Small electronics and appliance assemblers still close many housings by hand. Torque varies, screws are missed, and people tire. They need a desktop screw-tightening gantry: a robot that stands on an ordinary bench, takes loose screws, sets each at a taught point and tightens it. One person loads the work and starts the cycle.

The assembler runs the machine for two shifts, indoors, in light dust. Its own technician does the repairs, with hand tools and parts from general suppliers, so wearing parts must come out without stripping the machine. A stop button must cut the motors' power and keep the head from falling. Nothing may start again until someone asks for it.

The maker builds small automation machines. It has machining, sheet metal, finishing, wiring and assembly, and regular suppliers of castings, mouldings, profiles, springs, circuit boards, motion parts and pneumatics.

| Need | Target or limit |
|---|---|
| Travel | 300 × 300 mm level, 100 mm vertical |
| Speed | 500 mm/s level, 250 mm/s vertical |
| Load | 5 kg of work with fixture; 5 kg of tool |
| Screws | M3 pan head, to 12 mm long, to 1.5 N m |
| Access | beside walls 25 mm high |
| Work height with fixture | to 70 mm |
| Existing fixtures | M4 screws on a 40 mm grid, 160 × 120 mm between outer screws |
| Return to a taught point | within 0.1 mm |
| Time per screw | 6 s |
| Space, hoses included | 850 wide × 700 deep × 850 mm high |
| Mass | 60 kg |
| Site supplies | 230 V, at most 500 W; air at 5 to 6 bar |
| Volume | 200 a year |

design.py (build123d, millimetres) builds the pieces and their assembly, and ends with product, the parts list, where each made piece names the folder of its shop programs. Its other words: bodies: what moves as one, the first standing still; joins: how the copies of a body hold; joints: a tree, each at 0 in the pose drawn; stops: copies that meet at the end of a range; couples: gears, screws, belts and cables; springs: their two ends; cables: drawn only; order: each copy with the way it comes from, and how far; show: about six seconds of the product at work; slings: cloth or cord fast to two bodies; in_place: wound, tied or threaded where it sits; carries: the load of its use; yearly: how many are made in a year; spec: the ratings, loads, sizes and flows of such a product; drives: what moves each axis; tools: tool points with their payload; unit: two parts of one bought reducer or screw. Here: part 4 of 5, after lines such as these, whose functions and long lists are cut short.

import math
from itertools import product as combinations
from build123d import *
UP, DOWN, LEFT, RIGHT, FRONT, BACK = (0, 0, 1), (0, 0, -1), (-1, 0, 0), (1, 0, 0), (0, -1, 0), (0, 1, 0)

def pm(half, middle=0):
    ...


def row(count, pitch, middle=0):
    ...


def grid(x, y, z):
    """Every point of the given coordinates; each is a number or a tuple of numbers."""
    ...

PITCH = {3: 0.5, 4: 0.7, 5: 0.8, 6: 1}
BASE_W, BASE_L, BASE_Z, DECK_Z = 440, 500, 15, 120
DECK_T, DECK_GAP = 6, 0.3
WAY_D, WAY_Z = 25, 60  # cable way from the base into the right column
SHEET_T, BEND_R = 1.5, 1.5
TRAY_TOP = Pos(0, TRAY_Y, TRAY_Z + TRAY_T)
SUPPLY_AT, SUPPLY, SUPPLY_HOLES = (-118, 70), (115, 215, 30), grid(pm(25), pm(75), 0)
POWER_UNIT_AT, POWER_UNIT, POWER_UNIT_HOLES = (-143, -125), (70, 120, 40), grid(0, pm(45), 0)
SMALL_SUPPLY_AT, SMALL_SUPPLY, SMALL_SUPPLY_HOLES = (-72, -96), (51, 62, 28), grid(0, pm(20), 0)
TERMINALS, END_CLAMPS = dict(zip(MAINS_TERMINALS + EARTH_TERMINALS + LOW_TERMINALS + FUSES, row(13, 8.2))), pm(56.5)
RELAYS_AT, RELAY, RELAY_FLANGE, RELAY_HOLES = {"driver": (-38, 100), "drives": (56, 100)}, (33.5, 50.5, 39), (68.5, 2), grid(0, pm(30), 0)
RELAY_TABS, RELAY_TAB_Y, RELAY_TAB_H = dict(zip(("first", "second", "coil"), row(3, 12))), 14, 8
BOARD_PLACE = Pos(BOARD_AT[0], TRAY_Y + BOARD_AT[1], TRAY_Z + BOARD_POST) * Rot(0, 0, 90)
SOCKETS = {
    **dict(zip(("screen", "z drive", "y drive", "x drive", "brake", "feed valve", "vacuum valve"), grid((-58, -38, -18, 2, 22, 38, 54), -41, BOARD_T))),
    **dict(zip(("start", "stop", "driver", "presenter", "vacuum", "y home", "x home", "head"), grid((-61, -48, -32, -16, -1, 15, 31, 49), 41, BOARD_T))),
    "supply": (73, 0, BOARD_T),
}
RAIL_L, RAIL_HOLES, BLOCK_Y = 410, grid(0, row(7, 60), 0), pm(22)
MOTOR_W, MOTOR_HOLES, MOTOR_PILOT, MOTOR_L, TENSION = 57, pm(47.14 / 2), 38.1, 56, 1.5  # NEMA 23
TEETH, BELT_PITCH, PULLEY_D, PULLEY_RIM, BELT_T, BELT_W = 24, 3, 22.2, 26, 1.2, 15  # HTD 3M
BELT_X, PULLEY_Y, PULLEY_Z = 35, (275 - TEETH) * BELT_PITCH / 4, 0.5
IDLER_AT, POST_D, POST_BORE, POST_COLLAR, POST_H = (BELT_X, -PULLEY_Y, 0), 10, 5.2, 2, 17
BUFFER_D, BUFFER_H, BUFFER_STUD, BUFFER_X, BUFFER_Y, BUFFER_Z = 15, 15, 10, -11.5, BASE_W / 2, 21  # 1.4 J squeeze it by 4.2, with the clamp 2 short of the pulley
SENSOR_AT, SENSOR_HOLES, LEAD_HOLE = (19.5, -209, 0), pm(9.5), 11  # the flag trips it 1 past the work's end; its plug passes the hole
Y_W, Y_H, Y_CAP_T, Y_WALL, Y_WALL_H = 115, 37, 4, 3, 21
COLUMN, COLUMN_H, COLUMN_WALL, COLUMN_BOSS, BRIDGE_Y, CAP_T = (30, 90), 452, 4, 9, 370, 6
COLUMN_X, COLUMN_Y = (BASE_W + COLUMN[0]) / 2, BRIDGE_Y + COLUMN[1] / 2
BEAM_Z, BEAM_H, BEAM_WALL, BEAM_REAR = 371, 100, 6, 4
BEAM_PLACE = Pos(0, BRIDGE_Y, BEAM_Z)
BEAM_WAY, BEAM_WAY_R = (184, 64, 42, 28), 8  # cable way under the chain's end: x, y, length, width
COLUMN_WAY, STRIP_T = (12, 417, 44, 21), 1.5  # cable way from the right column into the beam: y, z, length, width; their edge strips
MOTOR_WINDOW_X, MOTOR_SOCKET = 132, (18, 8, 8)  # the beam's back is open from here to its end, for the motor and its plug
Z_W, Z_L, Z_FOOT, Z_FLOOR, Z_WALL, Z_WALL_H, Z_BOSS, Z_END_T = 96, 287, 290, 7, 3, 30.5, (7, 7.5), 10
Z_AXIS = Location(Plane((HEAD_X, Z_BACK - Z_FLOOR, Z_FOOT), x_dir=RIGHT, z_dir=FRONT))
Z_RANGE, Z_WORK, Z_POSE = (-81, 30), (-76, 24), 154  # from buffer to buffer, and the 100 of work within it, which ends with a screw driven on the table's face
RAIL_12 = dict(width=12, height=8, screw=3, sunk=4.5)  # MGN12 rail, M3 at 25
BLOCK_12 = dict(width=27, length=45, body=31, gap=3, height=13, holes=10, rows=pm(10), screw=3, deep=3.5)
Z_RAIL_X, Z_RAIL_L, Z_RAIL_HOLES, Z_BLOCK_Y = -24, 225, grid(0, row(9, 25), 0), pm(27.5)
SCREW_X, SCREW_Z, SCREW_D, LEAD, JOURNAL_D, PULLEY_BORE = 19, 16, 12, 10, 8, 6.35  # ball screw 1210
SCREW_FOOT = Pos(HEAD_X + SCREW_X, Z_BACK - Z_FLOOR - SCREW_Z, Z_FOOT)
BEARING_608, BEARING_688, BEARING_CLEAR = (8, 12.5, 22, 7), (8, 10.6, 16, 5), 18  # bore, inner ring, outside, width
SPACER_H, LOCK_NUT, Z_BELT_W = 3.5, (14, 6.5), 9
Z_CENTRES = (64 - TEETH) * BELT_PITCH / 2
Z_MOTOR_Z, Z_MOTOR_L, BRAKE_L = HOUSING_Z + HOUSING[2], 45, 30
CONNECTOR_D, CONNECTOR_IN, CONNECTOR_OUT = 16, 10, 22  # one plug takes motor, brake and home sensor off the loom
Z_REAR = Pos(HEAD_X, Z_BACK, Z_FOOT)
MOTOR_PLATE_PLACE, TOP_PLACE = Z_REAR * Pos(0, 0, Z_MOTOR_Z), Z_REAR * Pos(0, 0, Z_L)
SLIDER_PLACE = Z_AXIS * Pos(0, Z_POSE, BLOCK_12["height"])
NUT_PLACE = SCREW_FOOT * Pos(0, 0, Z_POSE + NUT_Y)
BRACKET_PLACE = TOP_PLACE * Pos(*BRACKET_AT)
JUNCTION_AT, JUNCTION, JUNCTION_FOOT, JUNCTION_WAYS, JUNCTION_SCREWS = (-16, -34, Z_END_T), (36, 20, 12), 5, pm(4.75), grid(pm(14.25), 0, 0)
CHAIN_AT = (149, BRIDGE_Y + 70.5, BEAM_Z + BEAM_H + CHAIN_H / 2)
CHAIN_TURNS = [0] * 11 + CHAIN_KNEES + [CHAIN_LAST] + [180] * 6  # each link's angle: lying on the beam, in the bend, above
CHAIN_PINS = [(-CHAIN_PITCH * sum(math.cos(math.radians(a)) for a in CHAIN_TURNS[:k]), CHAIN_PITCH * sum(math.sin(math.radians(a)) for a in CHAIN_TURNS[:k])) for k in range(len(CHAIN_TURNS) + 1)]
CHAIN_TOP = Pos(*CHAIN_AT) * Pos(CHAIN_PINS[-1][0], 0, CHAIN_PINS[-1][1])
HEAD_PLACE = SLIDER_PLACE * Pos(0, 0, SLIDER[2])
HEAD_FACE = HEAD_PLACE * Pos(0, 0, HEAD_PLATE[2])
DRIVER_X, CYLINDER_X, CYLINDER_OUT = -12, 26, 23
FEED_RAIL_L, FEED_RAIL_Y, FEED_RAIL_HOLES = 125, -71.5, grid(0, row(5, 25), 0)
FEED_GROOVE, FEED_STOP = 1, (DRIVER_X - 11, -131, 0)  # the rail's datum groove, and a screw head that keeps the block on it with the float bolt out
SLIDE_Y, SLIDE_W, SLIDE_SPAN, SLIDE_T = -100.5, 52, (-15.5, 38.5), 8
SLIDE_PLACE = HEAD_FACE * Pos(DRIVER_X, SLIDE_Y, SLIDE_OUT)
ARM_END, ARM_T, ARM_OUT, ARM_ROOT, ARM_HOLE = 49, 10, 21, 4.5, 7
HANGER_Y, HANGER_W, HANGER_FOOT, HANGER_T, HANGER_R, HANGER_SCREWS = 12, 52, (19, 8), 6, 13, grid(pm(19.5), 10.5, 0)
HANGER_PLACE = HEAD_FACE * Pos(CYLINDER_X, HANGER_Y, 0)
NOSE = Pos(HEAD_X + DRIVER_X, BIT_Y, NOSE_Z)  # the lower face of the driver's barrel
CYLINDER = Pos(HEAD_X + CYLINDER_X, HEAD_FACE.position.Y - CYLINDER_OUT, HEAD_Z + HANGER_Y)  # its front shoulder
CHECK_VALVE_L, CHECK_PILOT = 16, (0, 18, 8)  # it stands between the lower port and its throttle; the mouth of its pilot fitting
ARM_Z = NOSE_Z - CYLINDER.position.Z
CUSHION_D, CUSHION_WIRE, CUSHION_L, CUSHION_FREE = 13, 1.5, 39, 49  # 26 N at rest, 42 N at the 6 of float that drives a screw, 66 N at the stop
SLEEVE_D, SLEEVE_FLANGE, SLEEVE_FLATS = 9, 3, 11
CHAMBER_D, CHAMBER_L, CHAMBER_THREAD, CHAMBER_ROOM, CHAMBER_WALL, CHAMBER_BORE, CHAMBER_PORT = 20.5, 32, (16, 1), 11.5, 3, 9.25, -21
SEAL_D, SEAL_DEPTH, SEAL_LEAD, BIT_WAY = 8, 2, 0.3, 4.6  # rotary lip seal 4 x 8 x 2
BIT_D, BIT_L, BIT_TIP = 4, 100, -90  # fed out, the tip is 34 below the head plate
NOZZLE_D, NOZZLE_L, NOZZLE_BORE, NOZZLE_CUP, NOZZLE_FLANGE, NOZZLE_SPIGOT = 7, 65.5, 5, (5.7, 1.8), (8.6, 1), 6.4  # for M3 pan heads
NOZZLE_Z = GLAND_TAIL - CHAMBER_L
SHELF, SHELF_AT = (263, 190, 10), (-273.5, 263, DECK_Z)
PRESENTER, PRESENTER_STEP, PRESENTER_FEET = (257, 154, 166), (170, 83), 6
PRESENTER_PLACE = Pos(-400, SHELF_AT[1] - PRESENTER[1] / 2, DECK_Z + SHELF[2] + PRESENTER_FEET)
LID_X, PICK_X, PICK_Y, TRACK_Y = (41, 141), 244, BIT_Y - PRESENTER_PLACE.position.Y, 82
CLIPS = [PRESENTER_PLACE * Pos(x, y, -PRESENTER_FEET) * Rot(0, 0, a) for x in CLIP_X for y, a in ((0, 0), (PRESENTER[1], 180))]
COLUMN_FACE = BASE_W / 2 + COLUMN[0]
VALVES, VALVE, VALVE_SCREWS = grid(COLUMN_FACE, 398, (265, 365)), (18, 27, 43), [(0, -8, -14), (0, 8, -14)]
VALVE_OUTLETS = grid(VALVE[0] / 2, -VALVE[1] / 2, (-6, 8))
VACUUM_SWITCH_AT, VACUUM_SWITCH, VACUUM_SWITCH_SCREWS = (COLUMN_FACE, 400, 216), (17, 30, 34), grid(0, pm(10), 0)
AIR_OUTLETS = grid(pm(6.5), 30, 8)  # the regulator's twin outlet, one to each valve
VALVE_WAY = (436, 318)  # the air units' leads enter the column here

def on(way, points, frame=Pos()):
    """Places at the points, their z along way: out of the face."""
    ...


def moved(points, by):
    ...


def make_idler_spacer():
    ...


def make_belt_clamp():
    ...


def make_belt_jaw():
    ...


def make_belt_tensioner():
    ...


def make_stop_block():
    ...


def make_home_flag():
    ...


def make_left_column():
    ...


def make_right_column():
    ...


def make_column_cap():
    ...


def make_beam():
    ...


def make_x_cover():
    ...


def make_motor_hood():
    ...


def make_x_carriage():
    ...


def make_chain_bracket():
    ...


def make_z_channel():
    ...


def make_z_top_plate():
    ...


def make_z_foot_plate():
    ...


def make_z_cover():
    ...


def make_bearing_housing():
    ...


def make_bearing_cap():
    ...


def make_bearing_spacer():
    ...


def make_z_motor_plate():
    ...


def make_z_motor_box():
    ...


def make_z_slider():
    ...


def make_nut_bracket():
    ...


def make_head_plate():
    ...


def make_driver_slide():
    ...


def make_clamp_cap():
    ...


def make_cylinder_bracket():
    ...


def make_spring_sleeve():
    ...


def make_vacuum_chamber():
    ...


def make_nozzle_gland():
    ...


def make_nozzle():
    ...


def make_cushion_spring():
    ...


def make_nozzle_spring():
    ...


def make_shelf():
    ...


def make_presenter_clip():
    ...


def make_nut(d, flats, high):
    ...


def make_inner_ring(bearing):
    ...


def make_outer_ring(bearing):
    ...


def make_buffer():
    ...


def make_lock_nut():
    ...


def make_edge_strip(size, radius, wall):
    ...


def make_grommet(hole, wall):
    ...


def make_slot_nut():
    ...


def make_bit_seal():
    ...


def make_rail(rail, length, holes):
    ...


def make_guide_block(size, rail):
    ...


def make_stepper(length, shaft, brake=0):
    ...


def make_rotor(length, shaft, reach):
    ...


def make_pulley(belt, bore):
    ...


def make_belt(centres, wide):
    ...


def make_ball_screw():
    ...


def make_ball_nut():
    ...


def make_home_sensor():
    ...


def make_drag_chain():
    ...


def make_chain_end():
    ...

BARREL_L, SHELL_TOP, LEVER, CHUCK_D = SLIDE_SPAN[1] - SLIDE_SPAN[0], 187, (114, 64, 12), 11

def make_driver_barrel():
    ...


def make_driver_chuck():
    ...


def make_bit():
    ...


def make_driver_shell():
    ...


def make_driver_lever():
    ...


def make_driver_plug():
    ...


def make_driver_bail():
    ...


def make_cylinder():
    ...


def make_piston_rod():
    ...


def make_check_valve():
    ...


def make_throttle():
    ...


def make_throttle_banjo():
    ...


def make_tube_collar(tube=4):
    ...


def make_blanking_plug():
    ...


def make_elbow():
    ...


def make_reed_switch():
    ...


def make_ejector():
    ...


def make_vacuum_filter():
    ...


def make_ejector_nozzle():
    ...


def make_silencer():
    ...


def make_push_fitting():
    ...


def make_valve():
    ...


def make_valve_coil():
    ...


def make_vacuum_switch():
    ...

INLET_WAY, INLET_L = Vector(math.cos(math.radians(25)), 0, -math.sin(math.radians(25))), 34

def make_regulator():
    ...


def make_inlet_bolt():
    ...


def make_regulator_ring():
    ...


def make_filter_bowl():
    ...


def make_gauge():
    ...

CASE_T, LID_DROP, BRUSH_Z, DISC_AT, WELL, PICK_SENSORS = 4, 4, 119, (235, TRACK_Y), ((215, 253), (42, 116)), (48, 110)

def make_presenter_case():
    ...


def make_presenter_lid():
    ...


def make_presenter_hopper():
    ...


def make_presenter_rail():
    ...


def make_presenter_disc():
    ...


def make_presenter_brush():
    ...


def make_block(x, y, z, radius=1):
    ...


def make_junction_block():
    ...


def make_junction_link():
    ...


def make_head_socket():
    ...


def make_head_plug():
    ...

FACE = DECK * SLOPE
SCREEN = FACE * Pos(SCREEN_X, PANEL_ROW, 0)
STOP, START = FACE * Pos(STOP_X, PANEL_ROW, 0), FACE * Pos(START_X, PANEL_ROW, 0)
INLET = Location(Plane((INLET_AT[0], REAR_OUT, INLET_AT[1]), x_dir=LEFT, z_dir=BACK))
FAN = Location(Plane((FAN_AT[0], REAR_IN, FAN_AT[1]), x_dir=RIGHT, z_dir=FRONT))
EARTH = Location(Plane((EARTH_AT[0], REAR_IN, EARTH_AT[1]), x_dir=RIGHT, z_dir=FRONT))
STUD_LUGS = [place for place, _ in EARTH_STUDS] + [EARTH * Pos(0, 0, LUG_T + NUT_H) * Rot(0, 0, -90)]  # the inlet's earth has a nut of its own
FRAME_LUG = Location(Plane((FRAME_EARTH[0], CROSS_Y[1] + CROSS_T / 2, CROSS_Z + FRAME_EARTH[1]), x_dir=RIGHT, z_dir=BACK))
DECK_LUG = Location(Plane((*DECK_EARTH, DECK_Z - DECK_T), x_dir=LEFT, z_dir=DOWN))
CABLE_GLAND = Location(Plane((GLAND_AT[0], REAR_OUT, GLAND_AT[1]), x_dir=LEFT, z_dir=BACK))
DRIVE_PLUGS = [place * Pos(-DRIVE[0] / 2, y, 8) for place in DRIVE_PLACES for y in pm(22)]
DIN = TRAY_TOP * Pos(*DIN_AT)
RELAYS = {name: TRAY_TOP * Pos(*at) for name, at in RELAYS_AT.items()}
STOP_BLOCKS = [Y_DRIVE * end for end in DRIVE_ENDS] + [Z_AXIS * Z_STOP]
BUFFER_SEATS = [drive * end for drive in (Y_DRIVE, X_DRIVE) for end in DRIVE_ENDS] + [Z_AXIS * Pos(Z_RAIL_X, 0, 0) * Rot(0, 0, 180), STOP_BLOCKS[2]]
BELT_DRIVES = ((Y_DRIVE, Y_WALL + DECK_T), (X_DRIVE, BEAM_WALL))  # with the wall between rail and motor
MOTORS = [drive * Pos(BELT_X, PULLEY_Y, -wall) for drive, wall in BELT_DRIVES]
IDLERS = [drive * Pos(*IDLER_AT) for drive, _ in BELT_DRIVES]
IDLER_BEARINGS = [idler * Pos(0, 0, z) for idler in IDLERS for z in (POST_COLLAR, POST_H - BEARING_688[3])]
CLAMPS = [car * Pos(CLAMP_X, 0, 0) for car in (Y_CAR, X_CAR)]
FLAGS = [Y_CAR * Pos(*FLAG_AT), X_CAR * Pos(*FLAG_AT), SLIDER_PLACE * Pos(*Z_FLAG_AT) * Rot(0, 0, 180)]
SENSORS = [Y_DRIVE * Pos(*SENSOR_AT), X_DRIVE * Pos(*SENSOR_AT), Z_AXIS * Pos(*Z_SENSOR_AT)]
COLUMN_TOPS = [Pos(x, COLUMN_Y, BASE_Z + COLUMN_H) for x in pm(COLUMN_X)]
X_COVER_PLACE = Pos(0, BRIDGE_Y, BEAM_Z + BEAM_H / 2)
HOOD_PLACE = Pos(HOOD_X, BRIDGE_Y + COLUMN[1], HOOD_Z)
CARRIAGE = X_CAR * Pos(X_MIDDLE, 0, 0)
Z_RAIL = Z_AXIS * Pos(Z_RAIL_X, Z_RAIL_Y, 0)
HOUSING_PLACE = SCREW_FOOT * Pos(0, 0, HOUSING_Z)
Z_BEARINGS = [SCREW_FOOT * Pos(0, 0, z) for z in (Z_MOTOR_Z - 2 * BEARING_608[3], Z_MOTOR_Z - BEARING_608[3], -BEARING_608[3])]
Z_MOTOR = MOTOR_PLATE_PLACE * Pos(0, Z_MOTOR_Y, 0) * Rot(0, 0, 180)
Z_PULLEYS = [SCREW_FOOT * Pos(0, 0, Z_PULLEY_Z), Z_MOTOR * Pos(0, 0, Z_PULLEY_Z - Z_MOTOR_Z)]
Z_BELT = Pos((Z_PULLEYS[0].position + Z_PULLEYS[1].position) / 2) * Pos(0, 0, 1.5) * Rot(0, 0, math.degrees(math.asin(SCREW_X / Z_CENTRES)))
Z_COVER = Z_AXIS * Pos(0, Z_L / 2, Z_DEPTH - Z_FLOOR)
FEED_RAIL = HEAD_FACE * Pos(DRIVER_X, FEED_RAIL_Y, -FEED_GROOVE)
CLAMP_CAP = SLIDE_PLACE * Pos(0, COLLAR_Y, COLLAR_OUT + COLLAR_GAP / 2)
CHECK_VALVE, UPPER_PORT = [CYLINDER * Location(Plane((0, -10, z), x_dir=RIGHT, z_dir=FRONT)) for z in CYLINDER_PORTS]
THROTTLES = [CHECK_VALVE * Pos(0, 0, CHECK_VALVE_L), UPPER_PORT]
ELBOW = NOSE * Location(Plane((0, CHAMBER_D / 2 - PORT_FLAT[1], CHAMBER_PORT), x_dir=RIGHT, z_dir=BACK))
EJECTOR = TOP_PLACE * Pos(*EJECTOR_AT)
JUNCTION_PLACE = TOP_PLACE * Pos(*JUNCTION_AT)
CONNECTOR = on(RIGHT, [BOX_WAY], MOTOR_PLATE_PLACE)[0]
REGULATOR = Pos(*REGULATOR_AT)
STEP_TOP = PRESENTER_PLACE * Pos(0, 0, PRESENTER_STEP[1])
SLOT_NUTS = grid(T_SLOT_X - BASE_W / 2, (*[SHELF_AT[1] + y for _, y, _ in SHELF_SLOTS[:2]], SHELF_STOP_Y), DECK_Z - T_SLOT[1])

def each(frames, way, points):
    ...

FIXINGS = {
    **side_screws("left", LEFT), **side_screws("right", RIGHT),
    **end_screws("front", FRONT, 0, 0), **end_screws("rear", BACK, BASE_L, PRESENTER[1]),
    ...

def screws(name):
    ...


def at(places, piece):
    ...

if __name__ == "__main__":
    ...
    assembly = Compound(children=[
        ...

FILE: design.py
        *at([idler * Pos(0, 0, POST_COLLAR + BEARING_688[3]) for idler in IDLERS], make_idler_spacer()),  # Idler spacer
        *at(IDLER_BEARINGS, make_inner_ring(BEARING_688)),  # Idler bearing inner
        *at(IDLER_BEARINGS, make_outer_ring(BEARING_688)),  # Idler bearing outer
        *at([drive * Pos(BELT_X, 0, PULLEY_Z + 1.5) for drive, _ in BELT_DRIVES], make_belt(2 * PULLEY_Y, BELT_W)),  # Belt
        IDLERS[1] * Pos(0, 0, -BEAM_WALL) * make_belt_tensioner(),  # Belt tensioner-1
        *at(CLAMPS, make_belt_clamp()),  # Belt clamp
        *at([clamp * Pos(-BELT_T, 0, 0) for clamp in CLAMPS], make_belt_jaw()),  # Belt jaw
        *at(FLAGS, make_home_flag()),  # Home flag
        *at(SENSORS, make_home_sensor()),  # Home sensor
        *at([on(DOWN, [(0, 0, -wall)], sensor)[0] for sensor, wall in zip(SENSORS, (Y_WALL + DECK_T, BEAM_WALL, Z_FLOOR))], make_grommet(LEAD_HOLE, BEAM_WALL)),  # Lead grommet
        *at(STOP_BLOCKS, make_stop_block()),  # Stop block
        *at(each(BUFFER_SEATS, FRONT, [(0, 0, BUFFER_Z)]), make_buffer()),  # Buffer

        Pos(-COLUMN_X, COLUMN_Y, BASE_Z) * make_left_column(),  # Left column-1
        Pos(COLUMN_X, COLUMN_Y, BASE_Z) * make_right_column(),  # Right column-1
        *at(COLUMN_TOPS, make_column_cap()),  # Column cap
        BEAM_PLACE * make_beam(),  # Beam-1
        BEAM_PLACE * Pos(*BEAM_WAY[:2], BEAM_H - BEAM_WALL) * make_edge_strip(BEAM_WAY[2:], BEAM_WAY_R, BEAM_WALL),  # Beam edge strip-1
        Location(Plane((BASE_W / 2, COLUMN_Y + COLUMN_WAY[0], BASE_Z + COLUMN_WAY[1]), x_dir=UP, z_dir=RIGHT)) * make_edge_strip(COLUMN_WAY[2:], COLUMN_WAY[3] / 2 - 0.01, COLUMN_WALL),  # Column edge strip-1
        X_COVER_PLACE * make_x_cover(),  # X cover-1
        HOOD_PLACE * make_motor_hood(),  # Motor hood-1
        CARRIAGE * make_x_carriage(),  # X carriage-1
        Pos(*CHAIN_AT) * make_drag_chain(),  # Drag chain-1
        *at([Pos(*CHAIN_AT), CHAIN_TOP], make_chain_end()),  # Chain end
        BRACKET_PLACE * make_chain_bracket(),  # Chain bracket-1

        Z_AXIS * make_z_channel(),  # Z channel-1
        TOP_PLACE * make_z_top_plate(),  # Z top plate-1
        Z_REAR * make_z_foot_plate(),  # Z foot plate-1
        Z_COVER * make_z_cover(),  # Z cover-1
        Z_RAIL * make_rail(RAIL_12, Z_RAIL_L, Z_RAIL_HOLES),  # Z rail-1
        *at([Z_AXIS * Pos(Z_RAIL_X, Z_POSE + y, 0) for y in Z_BLOCK_Y], make_guide_block(BLOCK_12, RAIL_12)),  # Z block
        SCREW_FOOT * make_ball_screw(),  # Ball screw-1
        NUT_PLACE * make_ball_nut(),  # Ball nut-1
        NUT_PLACE * make_nut_bracket(),  # Nut bracket-1
        HOUSING_PLACE * make_bearing_housing(),  # Bearing housing-1
        *at(Z_BEARINGS, make_inner_ring(BEARING_608)),  # Screw bearing inner
        *at(Z_BEARINGS, make_outer_ring(BEARING_608)),  # Screw bearing outer
        SCREW_FOOT * Pos(0, 0, Z_MOTOR_Z) * make_bearing_cap(),  # Bearing cap-1
        SCREW_FOOT * Pos(0, 0, Z_MOTOR_Z) * make_bearing_spacer(),  # Bearing spacer-1
        SCREW_FOOT * Pos(0, 0, Z_MOTOR_Z + SPACER_H) * make_lock_nut(),  # Bearing nut-1
        MOTOR_PLATE_PLACE * make_z_motor_plate(),  # Z motor plate-1
        Z_MOTOR * make_stepper(Z_MOTOR_L, PULLEY_BORE, BRAKE_L),  # Z stepper-1
        Z_MOTOR * make_rotor(Z_MOTOR_L, PULLEY_BORE, 22),  # Z rotor-1
        *at(Z_PULLEYS, make_pulley(Z_BELT_W, PULLEY_BORE)),  # Z pulley

        Z_BELT * make_belt(Z_CENTRES, Z_BELT_W),  # Z belt-1
        MOTOR_PLATE_PLACE * make_z_motor_box(),  # Z motor box-1
        CONNECTOR * make_head_socket(),  # Head socket-1
        CONNECTOR * make_head_plug(),  # Head plug-1
        on(DOWN, [(0, 0, -SHEET_T)], CONNECTOR)[0] * make_nut(CONNECTOR_D, 19, 3),  # Socket nut-1
        JUNCTION_PLACE * make_junction_block(),  # Junction block-1
        *at([JUNCTION_PLACE * Pos(x, 0, JUNCTION_FOOT) for x in JUNCTION_WAYS], make_junction_link()),  # Junction link
        SLIDER_PLACE * make_z_slider(),  # Z slider-1

        HEAD_PLACE * make_head_plate(),  # Head plate-1
        FEED_RAIL * make_rail(RAIL_12, FEED_RAIL_L, FEED_RAIL_HOLES),  # Feed rail-1
        HEAD_FACE * Pos(DRIVER_X, SLIDE_Y, -FEED_GROOVE) * make_guide_block(BLOCK_12, RAIL_12),  # Feed block-1
        SLIDE_PLACE * make_driver_slide(),  # Driver slide-1
        CLAMP_CAP * make_clamp_cap(),  # Clamp cap-1
        HANGER_PLACE * make_cylinder_bracket(),  # Cylinder bracket-1
        CYLINDER * make_cylinder(),  # Cylinder-1
        CYLINDER * make_piston_rod(),  # Piston rod-1
        CYLINDER * Pos(0, 0, -HANGER_T - 6) * Rot(0, 0, 30) * make_nut(16, 22, 6),  # Cylinder nut-1
        CHECK_VALVE * make_check_valve(),  # Check valve-1
        *at(THROTTLES, make_throttle()),  # Throttle
        *at(THROTTLES, make_throttle_banjo()),  # Throttle banjo
        *at(each(THROTTLES, BACK, [(0, 18, 7)]), make_tube_collar()),  # Throttle collar
        CYLINDER * Pos(0, 0, 88) * make_reed_switch(),  # Reed switch-1
        CYLINDER * Pos(0, 0, ARM_Z + ARM_T + CUSHION_L + SLEEVE_FLANGE) * make_nut(6, 10, 3),  # Rod nut-1
        CYLINDER * Pos(0, 0, ARM_Z + ARM_T + CUSHION_L) * make_spring_sleeve(),  # Spring sleeve-1
        CYLINDER * Pos(0, 0, ARM_Z + ARM_T) * make_cushion_spring(),  # Cushion spring-1
        NOSE * make_driver_barrel(),  # Driver barrel-1
        NOSE * make_driver_shell(),  # Driver shell-1
        NOSE * make_driver_lever(),  # Driver lever-1
        NOSE * Pos(0, 0, SHELL_TOP) * make_driver_plug(),  # Driver plug-1
        NOSE * Pos(0, 0, 180) * make_driver_bail(),  # Driver bail-1
        NOSE * make_driver_chuck(),  # Driver chuck-1
        NOSE * Pos(0, 0, BIT_TIP) * make_bit(),  # Bit-1
        NOSE * make_vacuum_chamber(),  # Vacuum chamber-1
        NOSE * Pos(0, 0, -CHAMBER_ROOM - SEAL_DEPTH) * make_bit_seal(),  # Bit seal-1
        NOSE * Pos(0, 0, NOZZLE_Z + NOZZLE_FLANGE[1]) * make_nozzle_spring(),  # Nozzle spring-1
        NOSE * Pos(0, 0, NOZZLE_Z) * make_nozzle(),  # Nozzle-1
        NOSE * Pos(0, 0, -CHAMBER_L) * make_nozzle_gland(),  # Nozzle gland-1
        ELBOW * make_elbow(),  # Vacuum elbow-1
        EJECTOR * make_ejector(),  # Ejector-1
        EJECTOR * Pos(0, 0, 19) * make_vacuum_filter(),  # Vacuum filter-1
        on(RIGHT, [(16, 0, 11)], EJECTOR)[0] * make_ejector_nozzle(),  # Ejector nozzle-1
        on(RIGHT, [(34, 0, 11)], EJECTOR)[0] * make_silencer(),  # Ejector silencer-1
        *at(on(FRONT, [(4, -10, 11)], EJECTOR) + on(BACK, [(4, 10, 11)], EJECTOR), make_push_fitting()),  # Ejector fitting

        *at([Pos(*p) for p in VALVES], make_valve()),  # Valve
        *at([Pos(*p) * Pos(0, 0, VALVE[2] / 2) for p in VALVES], make_valve_coil()),  # Valve coil
        *at(each([Pos(*p) for p in VALVES], FRONT, moved(VALVE_OUTLETS, (0, -6, 0))), make_tube_collar()),  # Valve collar
        on(FRONT, moved(VALVE_OUTLETS[:1], (0, -6, 0)), Pos(*VALVES[0]))[0] * make_blanking_plug(),  # Valve plug-1
        Pos(*VACUUM_SWITCH_AT) * make_vacuum_switch(),  # Vacuum switch-1
        on(RIGHT, [(COLUMN_FACE, *VALVE_WAY)])[0] * make_grommet(16, COLUMN_WALL),  # Column grommet-1
        REGULATOR * make_regulator(),  # Regulator-1
        REGULATOR * make_regulator_ring(),  # Regulator ring-1
        REGULATOR * Pos(0, 0, -45) * make_filter_bowl(),  # Filter bowl-1
        on(RIGHT, [(32, 0, -19)], REGULATOR)[0] * make_gauge(),  # Gauge-1
        on(INLET_WAY, [Vector(0, -30, -20) + INLET_WAY * INLET_L], REGULATOR)[0] * make_tube_collar(8),  # Inlet collar-1
        on(FRONT, [(0, -38.5, -20)], REGULATOR)[0] * make_inlet_bolt(),  # Inlet bolt-1

        Pos(*SHELF_AT) * make_shelf(),  # Shelf-1
        *at([Pos(*p) for p in SLOT_NUTS], make_slot_nut()),  # Slot nut
        *at(CLIPS, make_presenter_clip()),  # Presenter clip
        PRESENTER_PLACE * make_presenter_case(),  # Presenter case-1
        PRESENTER_PLACE * Pos(LID_X[0], 0, PRESENTER[2] - LID_DROP) * make_presenter_lid(),  # Presenter lid-1
        PRESENTER_PLACE * make_presenter_hopper(),  # Presenter hopper-1
        PRESENTER_PLACE * make_presenter_rail(),  # Presenter rail-1
        STEP_TOP * Pos(*DISC_AT) * make_presenter_disc(),  # Presenter disc-1
        PRESENTER_PLACE * Pos(PRESENTER_STEP[0] - 2, TRACK_Y, BRUSH_Z) * make_presenter_brush(),  # Presenter brush-1
        STEP_TOP * Pos(PICK_X, PICK_SENSORS[0], 0) * make_block(14, 10, 7),  # Presenter emitter-1
        STEP_TOP * Pos(PICK_X, PICK_SENSORS[1], 0) * make_block(14, 10, 7),  # Presenter receiver-1
        PRESENTER_PLACE * Pos(19, 140, PRESENTER[2]) * make_block(20, 15, 3),  # Presenter switch-1
        PRESENTER_PLACE * Location(Plane((PRESENTER_STEP[0], 84, 138), x_dir=BACK, z_dir=RIGHT)) * make_block(48, 26, 1.5),  # Presenter counter-1

        *screws("Button screw M3x6"),  # Button screw M3x6
        *screws("Button screw M3x8"),  # Button screw M3x8
        *screws("Button screw M4x6"),  # Button screw M4x6
        *screws("Button screw M4x8"),  # Button screw M4x8
        *screws("Button screw M4x10"),  # Button screw M4x10
        *screws("Button screw M4x12"),  # Button screw M4x12
        *screws("Button screw M4x16"),  # Button screw M4x16
        *screws("Button screw M4x20"),  # Button screw M4x20
        *screws("Button screw M5x6"),  # Button screw M5x6
        *screws("Button screw M5x25"),  # Button screw M5x25
        *screws("Button screw M5x30"),  # Button screw M5x30
        *screws("Cap screw M3x8"),  # Cap screw M3x8
        *screws("Cap screw M3x10"),  # Cap screw M3x10
        *screws("Cap screw M3x12"),  # Cap screw M3x12
        *screws("Cap screw M3x20"),  # Cap screw M3x20
        *screws("Cap screw M3x25"),  # Cap screw M3x25
        *screws("Cap screw M4x8"),  # Cap screw M4x8
        *screws("Cap screw M4x10"),  # Cap screw M4x10
        *screws("Cap screw M4x12"),  # Cap screw M4x12
        *screws("Cap screw M4x16"),  # Cap screw M4x16
        *screws("Cap screw M4x20"),  # Cap screw M4x20
        *screws("Cap screw M4x25"),  # Cap screw M4x25
        *screws("Cap screw M4x30"),  # Cap screw M4x30
        *screws("Cap screw M5x12"),  # Cap screw M5x12
        *screws("Cap screw M5x16"),  # Cap screw M5x16
        *screws("Cap screw M5x25"),  # Cap screw M5x25
        *screws("Cap screw M6x16"),  # Cap screw M6x16
        *screws("Cap screw M6x40"),  # Cap screw M6x40
        *screws("Countersunk screw M3x8"),  # Countersunk screw M3x8
        *screws("Countersunk screw M3x10"),  # Countersunk screw M3x10
        *screws("Countersunk screw M4x10"),  # Countersunk screw M4x10
        *screws("Countersunk screw M4x12"),  # Countersunk screw M4x12
        *screws("Countersunk screw M4x16"),  # Countersunk screw M4x16
        *screws("Pan screw M3x4"),  # Pan screw M3x4
        *screws("Pan screw M3x6"),  # Pan screw M3x6
        *screws("Pan screw M3x10"),  # Pan screw M3x10
        *screws("Pan screw M4x12"),  # Pan screw M4x12
        *screws("Set screw M4x6"),  # Set screw M4x6
        *screws("Stainless cap screw M5x12"),  # Stainless cap screw M5x12
    ])


# ---------------------------------------------------------------- product
def copies(piece, *numbers):
    return [f"{piece}-{n}" for n in numbers]


def one(*pieces):
    return [f"{piece}-1" for piece in pieces]


def first(piece, count):
    return copies(piece, *range(1, count + 1))


def screw_names():
    names, count = {}, {}
    for job, (kind, _, places) in FIXINGS.items():
        names[job] = [f"{kind}-{count.get(kind, 0) + k + 1}" for k in range(len(places))]
        count[kind] = count.get(kind, 0) + len(places)
    return names


SCREW_NAMES = screw_names()


def made(name, material, finish, **more):
    return {name: {"folder": name.lower().replace(" ", "_"), "material": material, "finish": finish, **more}}


def bought(title, finish, material, grams=None, **more):
    return {"bought": title, "finish": finish, "material": material, **({"grams": grams} if grams else {}), **more}


def threads(way, points, d, depth, male=False, pitch=None):
    return [{"male": male, "d": d, "pitch": pitch or PITCH[d], "from": list(p), "to": list(Vector(p) - Vector(way) * depth)} for p in points]


def put(names, way, travel=60):
    return {"put": names, "from": [round(v, 4) for v in way], "travel": travel}


def led(names, *moves):
    return {"put": names, "path": [list(move) for move in moves]}


def fix(*jobs):
    return [put(SCREW_NAMES[job], Plane(FIXINGS[job][2][0]).z_dir, 45) for job in jobs]


def group(name, *steps):
    return {"group": name, "steps": list(steps)}


def start(*names):
    return {"put": list(names)}


def back(way):
    return tuple(-v for v in way)


def earthing(n, way):
    return [put([f"Earth lug-{n}"], way, 11), put([f"Nut M4-{n}"], way, 11)]


def belt_drive_order(axis, n, car, out, along, across):
    """Rail, motor, idler, belt and carriage of Y (n = 1) or X (n = 2)."""
    low, high = 2 * n - 1, 2 * n
    return [
        put(copies("Rail 15", n), out), *fix(f"{axis} rail"), put(copies("Lead grommet", n), back(out), 12),
        put([f"Stepper-{n}", f"Stepper rotor-{n}"], back(out), 100), *fix(f"{axis} motor"),
        put(copies("Block 15", low), back(along), 330), put(copies("Block 15", high), along, 280),
        put(copies("Pulley", n), out), *fix(f"{axis} pulley"),
        group(f"{axis} idler", start(f"Idler-{n}"), put([f"Idler bearing inner-{low}", f"Idler bearing outer-{low}"], back(out), 20),
              put(copies("Idler spacer", n), out, 20), put([f"Idler bearing inner-{high}", f"Idler bearing outer-{high}"], out, 20), put(copies("Idler post", n), back(out), 30)),
        *[put(one("Belt tensioner"), back(along), 45)] * (axis == "x"), put([f"@{axis} idler"], out), *fix(f"{axis} idler"),
        {"put": copies("Belt", n), "in_place": "wound"},  # endless: it goes on with the idler, and Y's motor or X's idler is drawn back to tension it
        put(copies("Home sensor", n), out), *fix(f"{axis} sensor"),
        # the clamp comes with its car, its jaw open; it straddles the belt, and a key closes it from the side
        group(f"{axis} clamp", start(f"Belt clamp-{n}"), put(copies("Belt jaw", n), back(across), 20), put(SCREW_NAMES[f"{axis} jaw"], across, 22)),
        group(f"{axis} car", start(car), put(copies("Dowel", low, high), out, 20), put(copies("Home flag", n), back(out)), *fix(f"{axis} flag"), put([f"@{axis} clamp"], back(out)), *fix(f"{axis} clamp")),
        put([f"@{axis} car"], out), *fix(f"{axis} blocks"),
    ]


# ---------------------------------------------------------------- cables and tubes
def run(d, finish, *legs, ends=(None, None)):
    """A cable through legs of (body, points); it passes each point in line with the neighbours."""
    spots = [(body, Vector(p)) for body, points in legs for p in points]
    steps = [(b - a).normalized() for (_, a), (_, b) in zip(spots, spots[1:])]
    ways = [Vector(ends[0] or steps[0]), *[a + b for a, b in zip(steps, steps[1:])], Vector(ends[1] or steps[-1])]
    return {"d": d, "finish": finish, "through": [[body, [round(v, 1) for v in p], [round(v, 3) for v in way.normalized()]] for (body, p), way in zip(spots, ways)]}


def spot(frame, x=0, y=0, z=0):
    return (frame * Pos(x, y, z)).position


def over(a, b, height):
    """The points at this height that carry a wire from above a to above b."""
    a, b = (Vector(*tuple(p)[:2], height) for p in (a, b))
    span = (b - a).length
    step = (b - a) / span * min(28, span / 3)
    return [a + step, b - step] if span < 140 else [a + step, a + step * 2, b - step * 2, b - step]


def jumper(d, finish, a, b, height=75, ends=(UP, DOWN)):
    return run(d, finish, ("frame", [a, *over(a, b, height), b]), ends=ends)


def laid(d, finish, *points, ends=(UP, DOWN)):
    return run(d, finish, ("frame", points), ends=ends)


def tie(body, centre, along, d):
    ring = Plane(centre, z_dir=along)
    return run(1.6, "white plastic", (body, [ring.from_local_coords(Vector(d / 2, 0).rotate(Axis.Z, angle)) for angle in range(0, 360, 50)]))


def socket(name):
    return spot(BOARD_PLACE, *SOCKETS[name])


def supply_screw(place, size, k):
    return spot(TRAY_TOP, place[0] + row(int(size[0] / 10), 9.5)[k], place[1] + size[1] / 2 - 7, size[2] - 10)


def main(k):
    return supply_screw(SUPPLY_AT, SUPPLY, k)


def unit(k):
    return supply_screw(POWER_UNIT_AT, POWER_UNIT, k)


def small(k):
    return supply_screw(SMALL_SUPPLY_AT, SMALL_SUPPLY, k)


def terminal(name, side):
    return spot(DIN, TERMINALS[name], 20 * side, 38)


def relay(name, tab, side):
    return spot(RELAYS[name], RELAY_TABS[tab], RELAY_TAB_Y * side, RELAY[2] + RELAY_TAB_H)


def to_rail(k, name, lane):
    """From a 24 V screw of the main supply, behind and between the relays, to a terminal."""
    end = terminal(name, 1)
    return main(k), (-62, 402 - 4 * lane, 72), (-14, 392 - 4 * lane, 74), (14 - 4 * lane, 350, 76 + 2 * lane), ((end.X + 14) / 2, 304, 84 + 2 * lane), end


def from_console(button, x, lane, *rest):
    """From a button along the front of the tray and over the board, clear of the mains."""
    return laid(2.5, RED, spot(button, x, 0, -38), (button.position.X + x + 14, 6, 42 + 3 * lane), (-50, 26, 50 + 3 * lane), (14 + 3 * lane, 70, 68), (24 + 4 * lane, 190, 76), *rest, ends=(SLOPE_IN, DOWN))


def earth(lug, way, name, side):
    """From a ring terminal along the way to one of the earth terminals."""
    end = terminal(name, side)
    return run(3, EARTH_WIRE, ("frame", [spot(lug, 0, 15, 2), *way, *over(way[-1], end, 84)[-2:], end]), ends=(tuple(Plane(lug).y_dir), DOWN))


def drive_plug(axis, power, y=0):
    return spot(DRIVE_PLUGS[2 * "zyx".index(axis) + power], -7, y, 15)


def into_column(source, y, z):
    """From a terminal in the base, or a list of points that starts at one, through the grommet, in the lane y, z."""
    mouth, first_points = Vector(186, COLUMN_Y + y, WAY_Z + z + 4), source if isinstance(source, list) else [source]
    return [*first_points, *over(first_points[-1], mouth, 100)[:-1][:2], (150, COLUMN_Y + y - 8, 76 + z), mouth, (217, COLUMN_Y + y, WAY_Z + z), (235 - z / 2, COLUMN_Y + y, 82), (236 - z / 2, COLUMN_Y + y, 130)]


def in_chain(y, z):
    """The lane y, z along the drag chain: the legs on the frame and on the carriage."""
    turns = [math.radians((a + b) / 2) for a, b in zip(CHAIN_TURNS[:1] + CHAIN_TURNS, CHAIN_TURNS + CHAIN_TURNS[-1:])]
    lane = [Vector(CHAIN_AT) + Vector(x + z * math.sin(a), y, h + z * math.cos(a)) for (x, h), a in zip(CHAIN_PINS, turns)]
    return ("frame", [lane[k] for k in (0, 1, 5, 10, 11, 12, 13, 14)]), ("carriage", [lane[k] for k in (15, 16, 17, 18, 22, 23)])


def to_head(source, y, z, lane):
    """Up the right column, through the beam's end and along the chain."""
    climb = [(236, 427 + y, 300), (236, 427 + y, 412), (224, 427 + y, 440), (200, 428 + y, 456), (176, 436 + y / 2, 476)]
    return ("frame", into_column(source, y, z) + climb), *in_chain(*lane)


def air_to_head(source, k, lane):
    """From a port on the right column over the bridge's corner and along the chain."""
    x, y = 253, 364 - 4.2 * k
    return ("frame", [source, (x + 2, y - 2, source.Z + 16), (x, y + 2, 420), (x + 1, y + 16, 460), (248, 398 - 2 * k, 480), (222, 426 + lane[0], 486), (190, CHAIN_AT[1] + lane[0], 487)]), *in_chain(*lane)


def arch(k):
    """The bundle of tubes that arches over the head, from the chain's mouth to above the cylinder."""
    return [(74, 440, 610 + k), (122, 436, 624 + 2 * k), (168 + k, 420, 657), (181 + 2 * k, 385, 684), (162, 345, 700 + 3 * k), (127, 310, 706 + 4 * k), (92 - 2 * k, 282, 700), (63 - 4 * k, 264, 674), (50 - 3 * k, 256, 636)]


def valve_port(k, outlet):
    return Vector(VALVES[k]) + Vector(VALVE_OUTLETS[outlet]) + Vector(FRONT) * 9.5


def to_air_unit(source, y, z, *outside):
    return "frame", into_column(source, y, z) + [(234, 430, 280), (240, VALVE_WAY[0], VALVE_WAY[1] - 6), (253, VALVE_WAY[0], VALVE_WAY[1]), *outside]


BLACK, GREY, RED, BLUE, BROWN, EARTH_WIRE, TUBE = "black rubber", "grey plastic", "red plastic", "blue plastic", "brown plastic", "#7bb52c plastic", "#d9dcdf plastic"
HEAD_LOOP, HEAD_PINS = [(68, 440, 604), (92, 428, 592), (109, 410, 568), (103, 397, 544), spot(CONNECTOR, z=CONNECTOR_OUT)], spot(CONNECTOR, z=-CONNECTOR_IN)
JUNCTION_IN, JUNCTION_OUT = (spot(JUNCTION_PLACE, x, 5, JUNCTION_FOOT + 5) for x in JUNCTION_WAYS)
MOTOR_PLUGS = [spot(motor, 0, -MOTOR_W / 2 - MOTOR_SOCKET[1], 10 - MOTOR_L) for motor in MOTORS]
INLET_TAB = [spot(INLET, x, 12, -48) for x in (8, 0, -8)]
DRIVER_TOP = spot(NOSE, 0, 0, SHELL_TOP + 6)
DRIVER_TAIL = [(36, 274, 618), (21, 262, 596), (10, 255, 562), DRIVER_TOP]
FERRITE = [(84, 305, 660), (56, 290, 636)]
SLOPE_IN = tuple(-Plane(FACE).z_dir)

# Rails: mains 230 or 110 V, fused 6.3 A and filtered in the inlet -> terminals "live" and "neutral" -> the three supplies; its wires are double insulated.
#   Earth: inlet -> stud of the rear panel -> earth terminals (and through the rail the tray) -> supplies, console, bottom panel, frame, deck; 0 V is earthed at the main supply.
#   24 V 14.6 A, main supply -> "control fuse" 3.15 A -> "plus" -> controller (1 A; 5 V and 3.3 V on the board), fan, stop circuit; back by "minus".
#   24 V switched: main supply -> "drive fuse" 10 A -> relay "drives", first contact -> "switched" -> three stepper drives (4.2 A peak each) -> "return".
#   24 V held, 0.5 A: "plus" -> stop button, contact 1 -> start button, contact 2, bridged by relay "drives", second contact -> "held" -> both relays' coils, brake, feed valve.
#   30 V 2 A, driver power unit, and 15 V 1 A, presenter supply: both poles of their mains through relay "driver".
# So the stop button cuts steppers, screwdriver and presenter, closes the brake and lets the cylinder lift the bit, whatever the controller does; only the start button
#   brings them back. Its contact 2 -> socket "stop".
# X, Y and Z motors (3 A a phase) <- their drives <- sockets "x drive", "y drive", "z drive". The drives' alarm outputs lie in series: one that trips closes the brake,
#   and drives that still answer after a stop show a welded relay.
# Z brake (24 V 0.2 A, closed without current) <- socket "brake". Z motor, brake and Z home pass the head's plug, the reed switch its junction block.
# Home sensors -> "x home", "y home", "head"; reed switch -> "head"; vacuum switch -> "vacuum"; valves <- "feed valve", "vacuum valve".
# Screwdriver <- its power unit <- "driver" (run, torque reached); presenter's ready signal -> "presenter"; "screen" (RS-232); "start".
# Air, 5 to 6 bar: regulator -> upper valve -> both ends of the cylinder, which is drawn in when the valve is off,
#   and kept in without air by a check valve that the lowering line opens;
#   regulator -> lower valve (its other outlet plugged) -> ejector -> filter -> chamber -> nozzle; ejector -> vacuum switch.
# The deck's three leads have slack for its lift of 70, and are unplugged there, the earth wire at a blade connector.
# Grey and black runs are cables of several cores, each drawn as one, and two wires in a clamp share a twin ferrule
CABLES = [
    *[wire for k, (name, colour, tab) in enumerate((("live", BROWN, "first"), ("neutral", BLUE, "second"))) for wire in (
        laid(3.5, colour, INLET_TAB[2 * k], (-138 + 6 * k, 430, 82), (-146 + 5 * k, 380, 92), (-120 + 4 * k, 312 + 4 * k, 92), (-60, 288 + 5 * k, 88), terminal(name, 1), ends=(FRONT, DOWN)),
        laid(3.5, colour, terminal(name, -1), (-60, 240 + 5 * k, 82), (-140 + 4 * k, 276 + 4 * k, 72), (-165 + 9 * k, 372, 68), main(k)),
        jumper(3.5, colour, terminal(name, 1), relay("driver", tab, -1), 86 + 8 * k),
        laid(3.5, colour, relay("driver", tab, 1), (-62 + 4 * k, 338 + 6 * k, 96 + 5 * k), (-84 + 6 * k, 280, 101), (-90 + 9 * k, 196, 78), small(k)),
        laid(3.5, colour, small(k), (-104 + 6 * k, 182 + 5 * k, 72), (-158 + 6 * k, 184 + 5 * k, 78), unit(k)))],
    laid(3, EARTH_WIRE, INLET_TAB[1], (-108, 440, 66), (-84, 456, 72), (-71, 484, 74), spot(EARTH, 0, 15, 2), ends=(FRONT, DOWN)),
    earth(STUD_LUGS[3], [(-42, 484, 54), (-42, 450, 66), (-28, 400, 84)], "mains earth", 1), earth(STUD_LUGS[1], [(-116, -36, 26), (-92, 14, 36), (-60, 70, 74)], "panel earth", -1),
    earth(STUD_LUGS[2], [(-22, 470, 24), (-24, 452, 44), (-18, 404, 58)], "panel earth", 1), earth(FRAME_LUG, [(-42, 476, 68), (-34, 452, 70), (-20, 404, 88)], "frame earth", 1),
    earth(DECK_LUG, [(30, 122, 106), (62, 146, 104), (44, 172, 107), (0, 150, 106), (-8, 184, 94)], "frame earth", -1),
    jumper(3, EARTH_WIRE, terminal("mains earth", -1), main(2), 80), jumper(3, EARTH_WIRE, terminal("supply earth", -1), unit(2), 90), jumper(3, EARTH_WIRE, terminal("supply earth", 1), small(2), 96),
    jumper(3, EARTH_WIRE, main(2), main(4), 60),
    laid(3.5, RED, *to_rail(9, "drive fuse", 0)), laid(3.5, RED, *to_rail(8, "control fuse", 1)), laid(3.5, BLACK, *to_rail(6, "return", 2)), laid(3.5, BLACK, *to_rail(5, "minus", 3)),
    jumper(3.5, RED, terminal("drive fuse", -1), relay("drives", "first", -1), 96), jumper(3.5, RED, relay("drives", "first", 1), terminal("switched", 1), 92),
    jumper(2.5, RED, terminal("control fuse", -1), terminal("plus", -1), 78),
    *[jumper(3, RED, terminal("switched", side), drive_plug(axis, 1, -13), height) for axis, side, height in (("z", -1, 84), ("y", -1, 88), ("x", 1, 100))],
    *[jumper(3, BLACK, terminal("return", side), drive_plug(axis, 1, -8), height) for axis, side, height in (("z", -1, 78), ("y", -1, 92), ("x", 1, 104))],
    *[laid(2.5, colour, terminal(name, -1), socket("supply") + Vector(x + 10, 38, 42), socket("supply") + Vector(x + 2, 24, 14), socket("supply") + Vector(x, 5, 4), ends=(UP, FRONT))
      for name, colour, x in (("plus", RED, 5), ("minus", BLACK, 0), ("held", RED, -5))],
    *[jumper(4, GREY, socket(f"{axis} drive"), drive_plug(axis, 0), height) for axis, height in zip("zyx", (66, 66, 96))],
    laid(4, GREY, socket("driver"), (-50, 92, 64), (-100, 132, 74), unit(6)),
    laid(2, RED, terminal("plus", 1), (28, 306, 78), (28, 380, 50), (58, 430, 42), (72, 464, 47), spot(FAN, -26, 1.2, 15), ends=(UP, BACK)),
    laid(2, BLACK, main(5), main(5) + Vector(18, 14, 18), (-44, 424, 50), (20, 432, 40), (70, 462, 45), spot(FAN, -26, -1.2, 15), ends=(UP, BACK)),
    laid(4, GREY, spot(STOP, 4, 0, -38), (-156, 8, 56), (-110, 30, 66), (-52, 66, 62), socket("stop"), ends=(SLOPE_IN, DOWN)),
    from_console(STOP, -4, 0, (30, 262, 90), terminal("plus", 1)), from_console(STOP, 0, 1, (50, 296, 102), relay("drives", "second", -1)), from_console(START, -4, 2, terminal("held", -1)),
    laid(2.5, RED, spot(STOP, 0, 4, -38), (-158, 2, 50), (-110, 2, 50), spot(START, 0, 4, -38), ends=(SLOPE_IN, back(SLOPE_IN))),
    jumper(2.5, RED, relay("drives", "second", 1), terminal("held", 1), 98), jumper(2.5, RED, terminal("held", 1), relay("drives", "coil", -1), 86),
    jumper(2.5, RED, relay("drives", "coil", -1), relay("driver", "coil", -1), 90), jumper(2.5, BLACK, relay("drives", "coil", 1), relay("driver", "coil", 1), 90),
    jumper(2.5, BLACK, relay("driver", "coil", 1), terminal("minus", 1), 96),
    laid(4, GREY, spot(START, 4, 0, -38), (-84, 8, 52), (-52, 44, 60), socket("start"), ends=(SLOPE_IN, DOWN)),
    laid(4, GREY, spot(SCREEN, -40, 0, -16), (20, -10, 56), (40, 36, 62), socket("screen"), ends=(SLOPE_IN, DOWN)),
    laid(5, BLACK, drive_plug("y", 1, 6), (92, 290, 84), (86, 370, 90), (44, 380, 98), (20, 386, 74), MOTOR_PLUGS[0], ends=(UP, BACK)),
    laid(3, GREY, spot(SENSORS[0]), spot(SENSORS[0], 0, 0, -16), (2, 64, 88), (6, 130, 80), (-10, 172, 74), (-30, 152, 60), socket("y home"), ends=(DOWN, DOWN)),
    *[laid(2.5, BLACK, source, (-62, 100 + k, 72), (-110, 46 + k, 72), (-176, 32 + k, 52), (-194 + k, 90, 44), (-194 + k, 400, 44), (-174 + k, 466, 50), *[spot(CABLE_GLAND, -k, 0, z) for z in (-16, -8, 22, 30)],
           (-200, 550, 62), (-262, 520, 100), (-280, 420, 150), (-280, 375, 165), spot(PRESENTER_PLACE, 120 + k, PRESENTER[1] + 3, 30), ends=(UP, FRONT))
      for source, k in ((small(4), 1.3), (socket("presenter"), -1.3))],

    laid(5, BLACK, *into_column(drive_plug("x", 1, 6), -5, -3), (236, 422, 300), (235, 423, 415), (224, 423, 444), (200, 422, 450), (150, 426, 446), (122, 442, 428), (134, 452, 411), MOTOR_PLUGS[1], ends=(UP, RIGHT)),
    run(3, GREY, ("frame", into_column(socket("x home"), 6, 4) + [(234, 433, 300), (233, 433, 420), (220, 432, 443), (150, 432, 446), (0, 428, 440), (-185, 428, 428), spot(SENSORS[1], 0, 0, -14), spot(SENSORS[1])]), ends=(UP, FRONT)),
    run(3, BLACK, to_air_unit(socket("vacuum valve"), -2, 6, (266, 440, 321), (266, 436, 325), (259, VALVES[0][1] + 26, 325)), ends=(UP, FRONT)),
    run(3, BLACK, to_air_unit(socket("feed valve"), 2, 6, (270, 438, 334), (274, 440, 400), (264, 434, 424), (259, VALVES[1][1] + 26, 428)), ends=(UP, FRONT)),
    run(3, GREY, to_air_unit(socket("vacuum"), -7, 2, (271, 438, 304), (272, 436, 245), (263, 427, 226), (259, VACUUM_SWITCH_AT[1] + 15, 224)), ends=(UP, FRONT)),
    run(5, BLACK, *to_head(drive_plug("z", 1, 6), 0, -4, (-9, -3.5)), ("carriage", HEAD_LOOP), ends=(UP, LEFT)),
    run(3.5, BLACK, *to_head(socket("brake"), 5, -3, (-4.5, -4)), ("carriage", HEAD_LOOP), ends=(UP, LEFT)),
    run(3, GREY, *to_head(socket("head"), -4, 2, (-1, -4)), ("carriage", HEAD_LOOP), ends=(UP, LEFT)),
    run(11, BLACK, ("carriage", HEAD_LOOP), ends=(None, LEFT)),  # the sleeve round these
    run(4, BLACK, ("carriage", [HEAD_PINS, (52.5, 393, 528), spot(Z_MOTOR, -MOTOR_W / 2, -2, -33)]), ends=(LEFT, LEFT)),
    run(3, BLACK, ("carriage", [HEAD_PINS + Vector(0, 3, -3), (53, 398, 520), (52, 391, 500), spot(Z_MOTOR, -25, 0, -60)]), ends=(LEFT, LEFT)),
    run(3, GREY, ("carriage", [HEAD_PINS + Vector(0, -4, 0), (53, 382, 531), (53, 366, 523), spot(SENSORS[2], 21, 0, -10), spot(SENSORS[2], 7, 0, -10), spot(SENSORS[2], 0, 0, -3), spot(SENSORS[2])]), ends=(LEFT, FRONT)),
    run(3, BLACK, *to_head(socket("head"), 3, 1, (2.5, -4)), ("carriage", [(66, 442, 612), (76, 412, 614), (40, 376, 606), (0, 344, 604), JUNCTION_IN]), ends=(UP, FRONT)),
    run(3, BLACK, ("carriage", [JUNCTION_OUT, (10, 348, 609), (24, 380, 613), (56, 388, 615), (83, 352, 618), (82, 296, 620)]),  # its bight behind the ejector pays out as Z goes down
        ("head", [(80, 280, 585), (76, 274, 556), spot(CYLINDER, 21, 0, 88)]), ends=(BACK, LEFT)),
    run(6, BLACK, *to_head([unit(4), (-110, 128, 84), (-40, 130, 92), (20, 176, 96)], 0, 1, (8, -3)), ("carriage", [(90, 446, 614), (150, 430, 648), (170, 398, 680), (146, 358, 694), (116, 328, 684)]),
        ("driver", FERRITE + DRIVER_TAIL), ends=(UP, DOWN)),
    run(20, "black plastic", ("driver", FERRITE)),  # the ferrite on the driver's cable
    run(12, BLACK, ("driver", DRIVER_TAIL), ends=(None, DOWN)),  # its bend relief

    *[run(6, TUBE, ("frame", [spot(REGULATOR, *AIR_OUTLETS[k]), (266 + 8 * k, 442 + 4 * k, 194), (260, 445 + 8 * k, z - 26), (259, y + VALVE[1] / 2 + 9, z)]), ends=(UP, FRONT)) for k, (_, y, z) in enumerate(VALVES)],
    run(4, TUBE, *air_to_head(valve_port(1, 1), 0, (-8, 4.5)), ("carriage", arch(0)[:-3]), ("head", arch(0)[-3:] + [spot(THROTTLES[1], 0, 21.5, 7)]), ends=(FRONT, DOWN)),
    run(4, TUBE, *air_to_head(valve_port(1, 0), 1, (-3, 4.5)), ("carriage", arch(1)[:-3]), ("head", arch(1)[-3:] + [(35, 250, 590), (34, 246, 540), (42, 238, 505), spot(THROTTLES[0], 0, 21.5, 7)]), ends=(FRONT, DOWN)),
    run(8, "black plastic", ("head", [(45.7, 255, 607), (45.1, 255, 595)])),  # the tee in the lowering line, and the check valve's pilot tube
    run(4, TUBE, ("head", [(45.4, 255, 601), (57, 252, 592), (60, 250, 565), (58, 250, 520), spot(CHECK_VALVE, *CHECK_PILOT)]), ends=(RIGHT, DOWN)),
    run(4, TUBE, *air_to_head(valve_port(0, 1), 2, (2, 4.5)), ("carriage", [(66, 441, 609), (80, 412, 605), (68, 365, 599), spot(EJECTOR, 4, 19, 11)]), ends=(FRONT, FRONT)),
    run(4, TUBE, ("frame", [(259, VACUUM_SWITCH_AT[1] + 23, VACUUM_SWITCH_AT[2] - 6), (254, 457, 236), (254, 459, 420), (255, 456, 466), (238, 451, 486), (190, CHAIN_AT[1] + 7, 487)]), *in_chain(7, 4.5),
        ("carriage", arch(-1)[:-2] + [(68, 272, 660), (67, 278, 612), spot(EJECTOR, 4, -19, 11)]), ends=(BACK, BACK)),
    run(4, TUBE, ("carriage", [spot(EJECTOR, -33, 0, 40), (-20, 318, 632), (-58, 306, 616), (-30, 292, 596), (8, 284, 588)]), ("head", [(24, 278, 560), (23, 275, 500), (23, 275, 440)]),
        ("driver", [(26, 288.5, 392), (27, 288.5, 340), (32, 284, 316), spot(ELBOW, 13, 0, 10.5)]), ends=(LEFT, LEFT)),

    # cable ties
    tie("carriage", (148, 429, 644), (46, -16, 33), 17), tie("carriage", (176, 391, 682), (-6, -75, 43), 27), tie("head", (92, 282, 700), (-64, -46, -32), 11), tie("head", (41, 264, 616), UP, 35),
    *[run(1.6, "white plastic", ("carriage", ends)) for ends in (((-48, 311, 625), (-46, 296, 600)), ((-23, 318, 634), (-24, 290, 592)))],
]

ALU, PROFILE, SHEET, STEEL, PLASTIC = "aluminium 6061-T6", "aluminium 6063-T6", "steel DC01", "steel C45", "PA6"
SILVER, BLACKENED, WHITE, DARK = "#d2d6d5 anodised aluminium", "#202123 anodised aluminium", "#e3e6e1 paint", "black plastic"
GUIDE_15, GUIDE_Z, GUIDE_FEED = f"profile rail guide EG15, {RAIL_L} long, two short blocks EGH15SA", f"profile rail guide MGN12H, {Z_RAIL_L} long, two blocks", "profile rail guide MGN12H, 125 long"
STEPPER, Z_STEPPER = "stepper motor NEMA 23, 1.2 N m, 3 A, flange tapped M4, with plug", "stepper motor NEMA 23, 0.8 N m, 3 A, flange tapped M4, with 24 V spring-applied brake"
BALL_SCREW, AIR_CYLINDER = "ball screw 1210 with flanged nut, ends machined", "air cylinder ISO 6432 16 x 50, double acting, with 24 V reed switch"
SCREWDRIVER, PRESENTER_UNIT = "electric screwdriver: geared motor 30 V 60 W, 1000 rpm, 1.5 N m clutch, PH1 bit 4 x 100", "automatic screw presenter 15 V 1 A, M1.2 to M4"
SCREEN_UNIT, STOP_UNIT, START_UNIT = "touchscreen 5.6 inch, RS-232, 24 V 3 W", "emergency stop button 22 mm, latching, 2 NC, 24 V 3 A", "push button 22 mm, 2 NO, 24 V 3 A"
DRIVE_UNIT, RELAY_UNIT, CHAIN_UNIT = "stepper drive 20 to 50 V, 4.2 A, with alarm output and plugs", "power relay 24 V coil, 2 NO, 20 A at 250 V AC or 28 V DC, flange mount", "drag chain 18 x 25, pitch 30, with end connectors"
MAIN_SUPPLY, PRESENTER_SUPPLY = "power supply 110/230 V to 24 V 350 W", "power supply 110/230 V to 15 V 15 W"
DRIVER_SUPPLY = "screwdriver power unit 110/230 V to 30 V 60 W, with run input and torque output"
THROTTLE_UNIT, EJECTOR_UNIT, EDGE_STRIP = "speed controller M5, 4 mm tube", "vacuum ejector with silencer", "self-adhesive edge strip for cable ways"
VALVE_UNIT, REGULATOR_UNIT = "solenoid valve 5/2, 24 V 2.5 W, with fittings", "filter regulator G1/4 with back-flow, gauge, bracket, three-way venting inlet cock and twin outlet"
CONNECTOR_UNIT, JUNCTION_UNIT = "keyed circular connector GX16, 9 poles, 5 A, plug and panel socket", "barrier terminal block, 2 ways"
MOTOR_THREADS = threads(UP, grid(MOTOR_HOLES, MOTOR_HOLES, 0), 4, 11)

BLOCK_12_THREADS = threads(UP, grid(pm(BLOCK_12["holes"]), pm(BLOCK_12["holes"]), BLOCK_12["height"]), 3, BLOCK_12["deep"])
PRESENTER_PARTS = one("Presenter case", "Presenter lid", "Presenter hopper", "Presenter rail", "Presenter disc", "Presenter brush", "Presenter switch", "Presenter counter", "Presenter emitter", "Presenter receiver")
DRIVER_PARTS = one("Driver barrel", "Driver shell", "Driver lever", "Driver plug", "Driver bail")
